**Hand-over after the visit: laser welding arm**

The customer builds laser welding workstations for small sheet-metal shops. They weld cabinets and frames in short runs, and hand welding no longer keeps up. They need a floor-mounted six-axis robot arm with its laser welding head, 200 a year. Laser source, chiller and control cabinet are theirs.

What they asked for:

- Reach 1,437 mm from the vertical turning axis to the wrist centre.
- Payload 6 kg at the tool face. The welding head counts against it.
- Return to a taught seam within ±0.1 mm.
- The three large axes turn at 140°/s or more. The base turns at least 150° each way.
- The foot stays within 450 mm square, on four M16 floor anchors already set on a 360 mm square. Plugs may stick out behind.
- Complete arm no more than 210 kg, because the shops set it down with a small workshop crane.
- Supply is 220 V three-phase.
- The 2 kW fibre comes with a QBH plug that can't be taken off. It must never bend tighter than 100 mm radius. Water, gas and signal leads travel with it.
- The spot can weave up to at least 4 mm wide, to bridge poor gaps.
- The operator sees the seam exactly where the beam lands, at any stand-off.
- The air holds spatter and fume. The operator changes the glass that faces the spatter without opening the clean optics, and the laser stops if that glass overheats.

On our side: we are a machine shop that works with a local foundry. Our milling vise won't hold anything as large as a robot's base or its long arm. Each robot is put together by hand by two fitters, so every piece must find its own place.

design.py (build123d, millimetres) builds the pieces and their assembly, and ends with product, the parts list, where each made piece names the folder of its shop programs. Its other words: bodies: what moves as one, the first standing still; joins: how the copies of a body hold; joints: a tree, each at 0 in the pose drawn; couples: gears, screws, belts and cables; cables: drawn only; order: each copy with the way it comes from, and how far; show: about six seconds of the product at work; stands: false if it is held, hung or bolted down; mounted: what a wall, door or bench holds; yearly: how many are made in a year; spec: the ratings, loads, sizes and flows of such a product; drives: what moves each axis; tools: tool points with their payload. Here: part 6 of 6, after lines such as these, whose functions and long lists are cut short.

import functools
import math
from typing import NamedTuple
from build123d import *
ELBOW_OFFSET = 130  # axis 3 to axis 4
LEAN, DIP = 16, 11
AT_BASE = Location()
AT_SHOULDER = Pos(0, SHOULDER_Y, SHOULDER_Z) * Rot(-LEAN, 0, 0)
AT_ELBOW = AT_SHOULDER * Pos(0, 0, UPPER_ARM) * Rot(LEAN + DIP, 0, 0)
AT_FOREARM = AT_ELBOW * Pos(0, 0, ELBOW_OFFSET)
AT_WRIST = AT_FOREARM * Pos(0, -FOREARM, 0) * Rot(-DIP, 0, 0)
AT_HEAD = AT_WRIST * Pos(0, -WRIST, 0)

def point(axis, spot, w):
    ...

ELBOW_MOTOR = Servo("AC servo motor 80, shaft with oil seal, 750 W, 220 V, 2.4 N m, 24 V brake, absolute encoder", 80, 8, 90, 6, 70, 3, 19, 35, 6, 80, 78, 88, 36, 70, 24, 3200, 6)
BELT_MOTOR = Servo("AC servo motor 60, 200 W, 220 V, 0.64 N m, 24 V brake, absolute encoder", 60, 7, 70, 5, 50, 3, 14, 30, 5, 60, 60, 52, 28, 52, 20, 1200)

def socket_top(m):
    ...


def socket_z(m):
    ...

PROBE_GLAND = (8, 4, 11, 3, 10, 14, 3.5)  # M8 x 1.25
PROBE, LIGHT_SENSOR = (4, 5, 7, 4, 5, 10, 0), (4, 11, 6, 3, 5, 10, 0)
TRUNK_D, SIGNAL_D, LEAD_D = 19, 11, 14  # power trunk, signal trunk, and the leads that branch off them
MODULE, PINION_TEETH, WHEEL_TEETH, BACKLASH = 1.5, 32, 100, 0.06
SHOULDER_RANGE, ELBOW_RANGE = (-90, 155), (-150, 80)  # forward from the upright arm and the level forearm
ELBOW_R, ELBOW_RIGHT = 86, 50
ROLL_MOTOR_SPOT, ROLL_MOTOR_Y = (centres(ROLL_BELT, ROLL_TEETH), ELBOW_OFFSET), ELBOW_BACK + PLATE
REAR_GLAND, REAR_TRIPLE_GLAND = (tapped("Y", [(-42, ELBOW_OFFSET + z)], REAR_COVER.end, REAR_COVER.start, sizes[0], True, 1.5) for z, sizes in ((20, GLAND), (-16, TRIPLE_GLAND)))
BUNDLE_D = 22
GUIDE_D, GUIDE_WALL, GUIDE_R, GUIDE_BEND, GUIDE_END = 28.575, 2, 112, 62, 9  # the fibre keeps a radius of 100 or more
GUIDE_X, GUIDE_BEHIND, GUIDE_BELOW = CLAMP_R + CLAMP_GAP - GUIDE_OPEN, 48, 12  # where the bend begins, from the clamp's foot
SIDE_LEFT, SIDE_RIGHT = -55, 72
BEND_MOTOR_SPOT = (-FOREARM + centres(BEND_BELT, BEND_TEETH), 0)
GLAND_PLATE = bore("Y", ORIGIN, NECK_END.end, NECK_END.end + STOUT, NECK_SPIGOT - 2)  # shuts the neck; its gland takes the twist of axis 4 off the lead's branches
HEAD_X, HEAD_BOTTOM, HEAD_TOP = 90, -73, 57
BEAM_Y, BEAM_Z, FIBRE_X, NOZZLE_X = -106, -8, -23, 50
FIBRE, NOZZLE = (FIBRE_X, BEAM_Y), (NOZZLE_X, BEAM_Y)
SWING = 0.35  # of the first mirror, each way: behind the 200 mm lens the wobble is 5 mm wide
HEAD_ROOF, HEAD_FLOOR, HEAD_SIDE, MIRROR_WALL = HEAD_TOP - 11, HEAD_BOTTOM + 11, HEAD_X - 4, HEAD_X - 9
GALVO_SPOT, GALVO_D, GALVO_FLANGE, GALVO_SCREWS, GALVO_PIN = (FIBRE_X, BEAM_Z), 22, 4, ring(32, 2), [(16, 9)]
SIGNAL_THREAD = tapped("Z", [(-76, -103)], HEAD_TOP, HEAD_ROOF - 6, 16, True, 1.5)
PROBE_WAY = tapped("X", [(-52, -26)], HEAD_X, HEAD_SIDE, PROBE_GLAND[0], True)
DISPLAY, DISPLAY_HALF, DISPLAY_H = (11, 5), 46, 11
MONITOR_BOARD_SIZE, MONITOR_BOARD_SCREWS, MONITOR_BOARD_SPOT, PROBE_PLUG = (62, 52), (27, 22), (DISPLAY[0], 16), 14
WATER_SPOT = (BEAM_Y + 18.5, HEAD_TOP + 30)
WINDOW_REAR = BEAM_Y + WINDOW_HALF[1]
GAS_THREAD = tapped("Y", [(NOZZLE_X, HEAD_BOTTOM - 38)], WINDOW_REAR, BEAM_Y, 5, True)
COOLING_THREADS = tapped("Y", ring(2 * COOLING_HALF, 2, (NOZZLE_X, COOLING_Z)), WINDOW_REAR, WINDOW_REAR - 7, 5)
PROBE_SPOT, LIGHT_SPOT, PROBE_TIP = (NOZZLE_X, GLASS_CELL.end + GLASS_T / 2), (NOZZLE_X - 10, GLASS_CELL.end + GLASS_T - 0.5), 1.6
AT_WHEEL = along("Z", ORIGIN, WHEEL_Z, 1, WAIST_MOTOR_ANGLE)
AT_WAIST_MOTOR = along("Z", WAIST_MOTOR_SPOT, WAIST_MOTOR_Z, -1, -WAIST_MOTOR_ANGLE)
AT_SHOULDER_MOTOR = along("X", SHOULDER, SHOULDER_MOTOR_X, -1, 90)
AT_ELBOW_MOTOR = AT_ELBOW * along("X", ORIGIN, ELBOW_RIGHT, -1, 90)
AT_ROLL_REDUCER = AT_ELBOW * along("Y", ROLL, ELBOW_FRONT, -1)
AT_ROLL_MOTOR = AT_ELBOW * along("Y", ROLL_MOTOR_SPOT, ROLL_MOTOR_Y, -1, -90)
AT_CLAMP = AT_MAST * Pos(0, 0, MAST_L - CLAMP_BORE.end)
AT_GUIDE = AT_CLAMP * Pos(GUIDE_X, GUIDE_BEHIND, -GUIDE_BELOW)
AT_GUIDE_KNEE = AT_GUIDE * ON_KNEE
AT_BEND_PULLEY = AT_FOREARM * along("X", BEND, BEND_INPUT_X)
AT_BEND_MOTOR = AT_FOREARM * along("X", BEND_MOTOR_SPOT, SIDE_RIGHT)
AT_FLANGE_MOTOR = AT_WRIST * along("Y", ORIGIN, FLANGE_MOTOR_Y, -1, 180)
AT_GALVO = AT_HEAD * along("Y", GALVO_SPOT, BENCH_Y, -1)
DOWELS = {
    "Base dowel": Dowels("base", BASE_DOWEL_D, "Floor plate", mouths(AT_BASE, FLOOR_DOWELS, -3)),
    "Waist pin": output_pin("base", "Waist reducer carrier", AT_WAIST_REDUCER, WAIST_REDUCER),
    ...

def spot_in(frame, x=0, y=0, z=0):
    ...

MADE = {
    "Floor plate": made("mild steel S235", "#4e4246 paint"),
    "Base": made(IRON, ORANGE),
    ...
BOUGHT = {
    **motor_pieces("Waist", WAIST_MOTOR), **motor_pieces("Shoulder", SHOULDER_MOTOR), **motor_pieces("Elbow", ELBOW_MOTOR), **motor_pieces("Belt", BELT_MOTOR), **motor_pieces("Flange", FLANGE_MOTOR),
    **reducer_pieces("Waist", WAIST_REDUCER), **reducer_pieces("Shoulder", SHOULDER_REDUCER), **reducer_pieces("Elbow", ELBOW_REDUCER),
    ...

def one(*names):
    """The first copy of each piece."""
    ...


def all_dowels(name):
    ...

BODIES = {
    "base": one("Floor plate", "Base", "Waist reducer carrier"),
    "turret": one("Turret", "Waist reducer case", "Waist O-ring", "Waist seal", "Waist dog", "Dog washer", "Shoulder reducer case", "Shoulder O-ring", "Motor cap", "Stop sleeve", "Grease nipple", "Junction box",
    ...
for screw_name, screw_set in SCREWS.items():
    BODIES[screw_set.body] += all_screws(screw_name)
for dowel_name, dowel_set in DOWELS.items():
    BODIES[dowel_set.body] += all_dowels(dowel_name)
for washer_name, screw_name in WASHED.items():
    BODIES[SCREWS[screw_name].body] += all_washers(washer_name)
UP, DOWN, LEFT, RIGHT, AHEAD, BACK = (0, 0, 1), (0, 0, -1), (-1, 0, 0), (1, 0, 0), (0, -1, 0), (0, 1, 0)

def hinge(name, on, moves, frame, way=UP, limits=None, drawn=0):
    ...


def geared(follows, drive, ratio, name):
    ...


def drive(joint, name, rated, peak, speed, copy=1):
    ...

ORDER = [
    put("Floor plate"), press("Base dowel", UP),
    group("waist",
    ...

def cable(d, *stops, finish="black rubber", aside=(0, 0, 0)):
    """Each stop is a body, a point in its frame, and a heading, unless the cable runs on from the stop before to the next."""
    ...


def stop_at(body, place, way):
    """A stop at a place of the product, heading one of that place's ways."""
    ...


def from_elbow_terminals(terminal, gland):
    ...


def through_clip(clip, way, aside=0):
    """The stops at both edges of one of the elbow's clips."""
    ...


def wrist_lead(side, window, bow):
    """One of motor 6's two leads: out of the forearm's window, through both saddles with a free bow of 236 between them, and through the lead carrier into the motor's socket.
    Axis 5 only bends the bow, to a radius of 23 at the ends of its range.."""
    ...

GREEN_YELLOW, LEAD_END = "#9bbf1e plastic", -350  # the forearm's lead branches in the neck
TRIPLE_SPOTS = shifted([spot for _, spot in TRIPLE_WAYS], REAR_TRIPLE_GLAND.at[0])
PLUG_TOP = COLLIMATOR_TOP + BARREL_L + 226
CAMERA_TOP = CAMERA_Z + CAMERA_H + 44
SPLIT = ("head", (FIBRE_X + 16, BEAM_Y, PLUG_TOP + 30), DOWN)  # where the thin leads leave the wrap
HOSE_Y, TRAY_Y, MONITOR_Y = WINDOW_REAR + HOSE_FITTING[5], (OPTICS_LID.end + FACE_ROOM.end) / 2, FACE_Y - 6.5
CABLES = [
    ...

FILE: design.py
    cable(6, *from_elbow_terminals((-39, 115), TRIPLE_SPOTS[1]), ("elbow", (-19, 85, 95)), ("elbow", (21, 93, 45)), *through_clip(1, 1, 4),
          ("elbow", (31, 79, -105)), ("elbow", (63, 63, -153)), ("elbow", (103, 48, -167)), ("elbow", (140, 42, -137)), ("elbow", (147, 37, -86)),
          ("elbow", (ELBOW_RIGHT + ELBOW_MOTOR.stator_l + ELBOW_MOTOR.brake_l + 10, 0, -ELBOW_MOTOR.encoder_d / 2), UP)),
    cable(8, *from_elbow_terminals((-33, 122), TRIPLE_SPOTS[2]), ("elbow", (-28, 91, 107)), ("elbow", (16, 111, 70)), ("elbow", (77, 66, 44)),
          ("elbow", (ROLL_MOTOR_SPOT[0], ROLL_MOTOR_Y - socket_z(BELT_MOTOR), ELBOW_OFFSET - socket_top(BELT_MOTOR)), UP)),
    # The lead of motors 5 and 6 goes up on the right and crosses the roof in its clip: it stays 30 clear of the upper arm over axis 3's whole range.
    cable(LEAD_D, *from_elbow_terminals((-33, 145), REAR_GLAND.at[0]), ("elbow", (-19, 123, 155)), ("elbow", (44, 126, 188)), ("elbow", (59, 61, 215)), ("elbow", (2, 9, 215), (-1, -0.4, -0.3)), *through_clip(0, -1),
          ("elbow", (-136, 2, 229)), ("elbow", (-168, -39, 235)), ("elbow", (-156, -92, 224)), ("elbow", (-68, -130, 211)), ("elbow", (24, -107, 209)), ("elbow", (68, -49, 210)), ("elbow", (86, 26, 205)),
          ("elbow", (57, 84, 193)), ("elbow", (29, 97, 170)), ("elbow", (7, 82, 143)), ("elbow", (0, 46, ELBOW_OFFSET), AHEAD), ("elbow", (0, 10, ELBOW_OFFSET), AHEAD),
          ("forearm", (0, GLAND_PLATE.end, 0), AHEAD), ("forearm", (0, LEAD_END, 0), AHEAD)),
    cable(8, ("forearm", (3, LEAD_END, 0), AHEAD), ("forearm", (SIDE_RIGHT + socket_z(BELT_MOTOR), BEND_MOTOR_SPOT[0] + socket_top(BELT_MOTOR), 0), AHEAD)),
    wrist_lead(1, [(-16, -389, -7), (-38, -411, -5), (-58, -427, 16)], [(-59, -493, 24), (-60, -499, -17), (-68, -510, -37), (-74, -540, -44), (-72, -593, -9)]),

    wrist_lead(-1, [(-17, -389, -14), (-43, -415, -9), (-55, -429, 8)], [(-66, -490, 19), (-74, -495, -21), (-69, -508, -43), (-59, -539, -45), (-63, -579, -23)]),
    cable(BUNDLE_D, ("base", (-425, 280, 11), (1, -0.3, 0.65)), ("base", (-376, 260, 57)), ("base", (-305, 260, 156)), ("base", (-234, 260, 262)), ("base", (-179, 260, 392)), ("base", (-156, 240, 521)), ("upper arm", (-128, 250, 460)), ("elbow", (-118, 120, 40)),
          ("elbow", (-113, 34, 230)), ("elbow", (-110, 16, 490)), stop_at("elbow", AT_GUIDE * Pos(0, 0, -2 * GUIDE_END), UP), stop_at("elbow", AT_GUIDE, UP), stop_at("elbow", AT_GUIDE_KNEE, UP),
          stop_at("elbow", AT_GUIDE_KNEE * Pos(0, 0, GUIDE_END + 4), UP), stop_at("elbow", AT_CLAMP * Pos(GUIDE_X, -80, 105), (0, -1, -0.04)),
          ("head", (-65, 141, 635)), ("head", (-48, 46, 586)), ("head", (-34, -34, 532)), ("head", (-26, -88, 470)), ("head", (*FIBRE, PLUG_TOP), DOWN), finish="black fabric"),
    cable(18, ("head", (-20, -84, 494), (0.3, -0.6, -1)), ("head", (FIBRE_X + 17, BEAM_Y, PLUG_TOP + 20), DOWN), ("head", (FIBRE_X + 26, BEAM_Y, PLUG_TOP - 30), (0.3, 0, -1)), finish="black fabric"),
    cable(6, SPLIT, ("head", (41, BEAM_Y, 310)), ("head", (NOZZLE_X + 8, BEAM_Y - 4, CAMERA_TOP), DOWN)),
    cable(5, SPLIT, ("head", (30, BEAM_Y + 10, 310)), ("head", (NOZZLE_X - 6, BEAM_Y + 16, CAMERA_TOP), DOWN)),
    cable(7, SPLIT, ("head", (14, -88, 329)), ("head", (-8, -84, 246)), ("head", (-48, -80, 200)), ("head", (*SIGNAL_THREAD.at[0], HEAD_TOP + 56), DOWN)),
    cable(6, SPLIT, ("head", (26, -104, 280)), ("head", (FIBRE_X + 11, BEAM_Y, 220), (-1, 0, -0.5))),  # water to the fibre plug
    cable(6, ("head", (FIBRE_X - 11, BEAM_Y, 218), (-1, 0, 0.9)), ("head", (-83, -95, 245)), ("head", (-124, -90, 208)), ("head", (-112, -80, 160)), ("head", (-97, -74, 111)), ("head", (FIBRE_X - 48, *WATER_SPOT), (1, -0.4, 0))),
    cable(6, ("head", (FIBRE_X + 48, *WATER_SPOT), (1, 0.8, 0)), ("head", (38, -40, 72), (0, 1, -0.7)), ("head", (46, -16, 10), (0.1, 0, -1)), ("head", (38, -18, -72), (-0.1, -0.1, -1)),
          ("head", point("Y", COOLING_THREADS.at[1], HOSE_Y), AHEAD)),  # on to the window block
    cable(6, ("head", point("Y", COOLING_THREADS.at[0], HOSE_Y), BACK), ("head", (68, -18, -66), UP), ("head", (62, -18, 40), (-0.1, -0.1, 1)), ("head", (50, -62, 130)), ("head", (46, -68, 220)), ("head", (24, -90, 330)), ("head", SPLIT[1], UP)),  # water back
    cable(6, SPLIT, ("head", (44, -70, 280)), ("head", (76, -22, 110)), ("head", (70, -9, -20), DOWN), ("head", (56, -14, -84)), ("head", (NOZZLE_X, HOSE_Y, GAS_THREAD.at[0][1]), AHEAD)),  # gas
    cable(4, ("head", (*SIGNAL_THREAD.at[0], HEAD_ROOF + 2), DOWN), ("head", (-72, -84, 6)), ("head", (-56, -58, BEAM_Z)), ("head", (FIBRE_X - GALVO_D / 2, -52, BEAM_Z), RIGHT)),
    cable(3, ("head", (*SIGNAL_THREAD.at[0], HEAD_ROOF + 2), DOWN), ("head", (-74, -124, -6)), ("head", (-56, TRAY_Y, -22), RIGHT), ("head", (-12, TRAY_Y, -22), RIGHT), ("head", (DISPLAY[0], MONITOR_Y, -9), UP)),
    cable(3, ("head", point("Y", PROBE_SPOT, WINDOW_REAR + PROBE[5]), BACK), ("head", (66, -50, -86), (1, 0, 0.2)), ("head", (120, -52, -46), UP), ("head", point("X", PROBE_WAY.at[0], HEAD_X + PROBE_GLAND[5]), LEFT),
          ("head", point("X", PROBE_WAY.at[0], -40), LEFT), ("head", (-68, -80, -28), AHEAD), ("head", (-68, -128, -28), AHEAD), ("head", (-56, TRAY_Y, -28), RIGHT), ("head", (-2, TRAY_Y, -28), RIGHT),
          ("head", (DISPLAY[0] + PROBE_PLUG, MONITOR_Y, -9), UP)),  # the window's probe
    cable(2, ("head", point("Y", LIGHT_SPOT, WINDOW_REAR + LIGHT_SENSOR[5]), BACK), ("head", (50, -51, -86), (1, 0.25, 0)), ("head", (66, -50, -86), (1, 0, 0.2))),  # the light sensor's cores join that lead
]

product = {
    "name": "Six-axis laser welding robot",
    "yearly": 200,
    "pieces": {**{name: {"folder": name.lower().replace(" ", "_"), **entry} for name, entry in MADE.items()}, **BOUGHT},
    "bodies": BODIES,
    "joins": [*([pin, *one(pins.pressed_into), "press"] for name, pins in DOWELS.items() for pin in all_dowels(name)),
              ["Waist seal-1", "Turret-1", "press"], ["Waist grommet-1", "Turret-1", "press"], ["Roof grommet-1", "Junction box-1", "press"], ["Bearing outer ring-1", "Wrist body-1", "press"], ["Lead carrier-1", "Wrist body-1", "press"],
              ["Earth stud-1", "Junction lid-1", "press"],  # clinched
              ["Slot liner-1", "Upper arm-1", "glue"], ["Throat liner-1", "Upper arm-1", "glue"], ["Stop pad-1", "Stop block-1", "glue"], ["Stop pad-2", "Stop block-1", "glue"], ["Gap seal-1", "Rear cover-1", "glue"],
              ["Dichroic mirror-1", "Mirror holder-1", "glue"], ["Display pane-1", "Display cover-1", "glue"]],
    "joints": [
        hinge("waist", "base", "turret", AT_BASE, UP, (-170, 170)),
        hinge("shoulder", "turret", "upper arm", AT_SHOULDER, RIGHT, SHOULDER_RANGE, -LEAN),
        hinge("elbow", "upper arm", "elbow", AT_ELBOW, RIGHT, ELBOW_RANGE, LEAN + DIP),
        hinge("roll", "elbow", "forearm", AT_FOREARM, AHEAD, (-190, 190)),
        hinge("bend", "forearm", "wrist", AT_WRIST, RIGHT, (-105, 130), -DIP),  # the bare wrist's range; with this head the controller ends it at 120, sooner when axis 6 is turned
        hinge("flange", "wrist", "head", AT_HEAD, AHEAD, (-210, 210)),
        hinge("swing", "head", "swing mirror", AT_GALVO, UP, (-SWING, SWING)),
        hinge("waist gear", "turret", "waist gear", AT_WHEEL),
        hinge("waist rotor", "turret", "waist rotor", AT_WAIST_MOTOR, DOWN),
        hinge("shoulder rotor", "turret", "shoulder rotor", AT_SHOULDER_MOTOR, DOWN),
        hinge("elbow rotor", "elbow", "elbow rotor", AT_ELBOW_MOTOR, DOWN),
        hinge("roll input", "elbow", "roll input", AT_ROLL_REDUCER),
        hinge("roll rotor", "elbow", "roll rotor", AT_ROLL_MOTOR),
        hinge("bend input", "forearm", "bend input", AT_BEND_PULLEY),
        hinge("bend rotor", "forearm", "bend rotor", AT_BEND_MOTOR),
        hinge("flange rotor", "wrist", "flange rotor", AT_FLANGE_MOTOR),
    ],
    "couples": [
        geared("waist gear", "waist", -32.54, "Waist"),
        {"follows": "waist rotor", "drive": "waist gear", "ratio": -WHEEL_TEETH / PINION_TEETH, "between": one("Waist pinion", "Waist wheel")},
        geared("shoulder rotor", "shoulder", 121, "Shoulder"),
        geared("elbow rotor", "elbow", -126, "Elbow"),
        geared("roll input", "roll", -50, "Roll"),
        {"follows": "roll rotor", "drive": "roll input", "between": one("Motor pulley", "Roll pulley"), "belt": "Roll belt-1"},
        geared("bend input", "bend", -50, "Bend"),
        {"follows": "bend rotor", "drive": "bend input", "between": one("Motor pulley-2", "Bend pulley"), "belt": "Bend belt-1"},
        geared("flange rotor", "flange", -50, "Flange"),
    ],
    # Rated torque is the motor's times the ratio times 0.8 (cycloidal) or 0.7 (strain wave), and no more than the reducer's own.
    "drives": [drive("waist", "Waist", 390, 1170, 159), drive("shoulder", "Shoulder", 600, 1500, 159), drive("elbow", "Elbow", 240, 612, 169),
               drive("roll", "Belt", 33, 98, 280), drive("bend", "Belt", 25, 56, 240, 2), drive("flange", "Flange", 16, 34, 483),
               {"joint": "swing", "by": one("Galvo", "Galvo mirror"), "rated": 0.02, "peak": 0.1, "speed": 900}],
    "tools": [{"on": "Tool flange-1", "at": spot_in(AT_HEAD), "payload_kg": 6}],
    "cables": CABLES,
    "order": ORDER,
    "show": [
        {"move": {"waist": -25, "shoulder": 45, "elbow": -12, "bend": -33, "roll": 12, "flange": -10}, "seconds": 1.5},
        {"move": {"waist": 25, "shoulder": 45, "elbow": -12, "bend": -33, "roll": -12, "flange": 10, "swing": SWING}, "seconds": 2.2, "steady": True},
        {"move": {"waist": 60, "shoulder": 20, "elbow": -25, "bend": 25, "roll": 40, "flange": -45, "swing": -SWING}, "seconds": 1.3},
        {"move": {"waist": 0, "shoulder": 0, "elbow": 0, "bend": 0, "roll": 0, "flange": 0, "swing": 0}, "seconds": 1.3},
    ],
    "stands": False,
    "mounted": one("Floor plate", "Anchor bolt"),
    "spec": {"grams": 182000,
             "volts": 220},
}
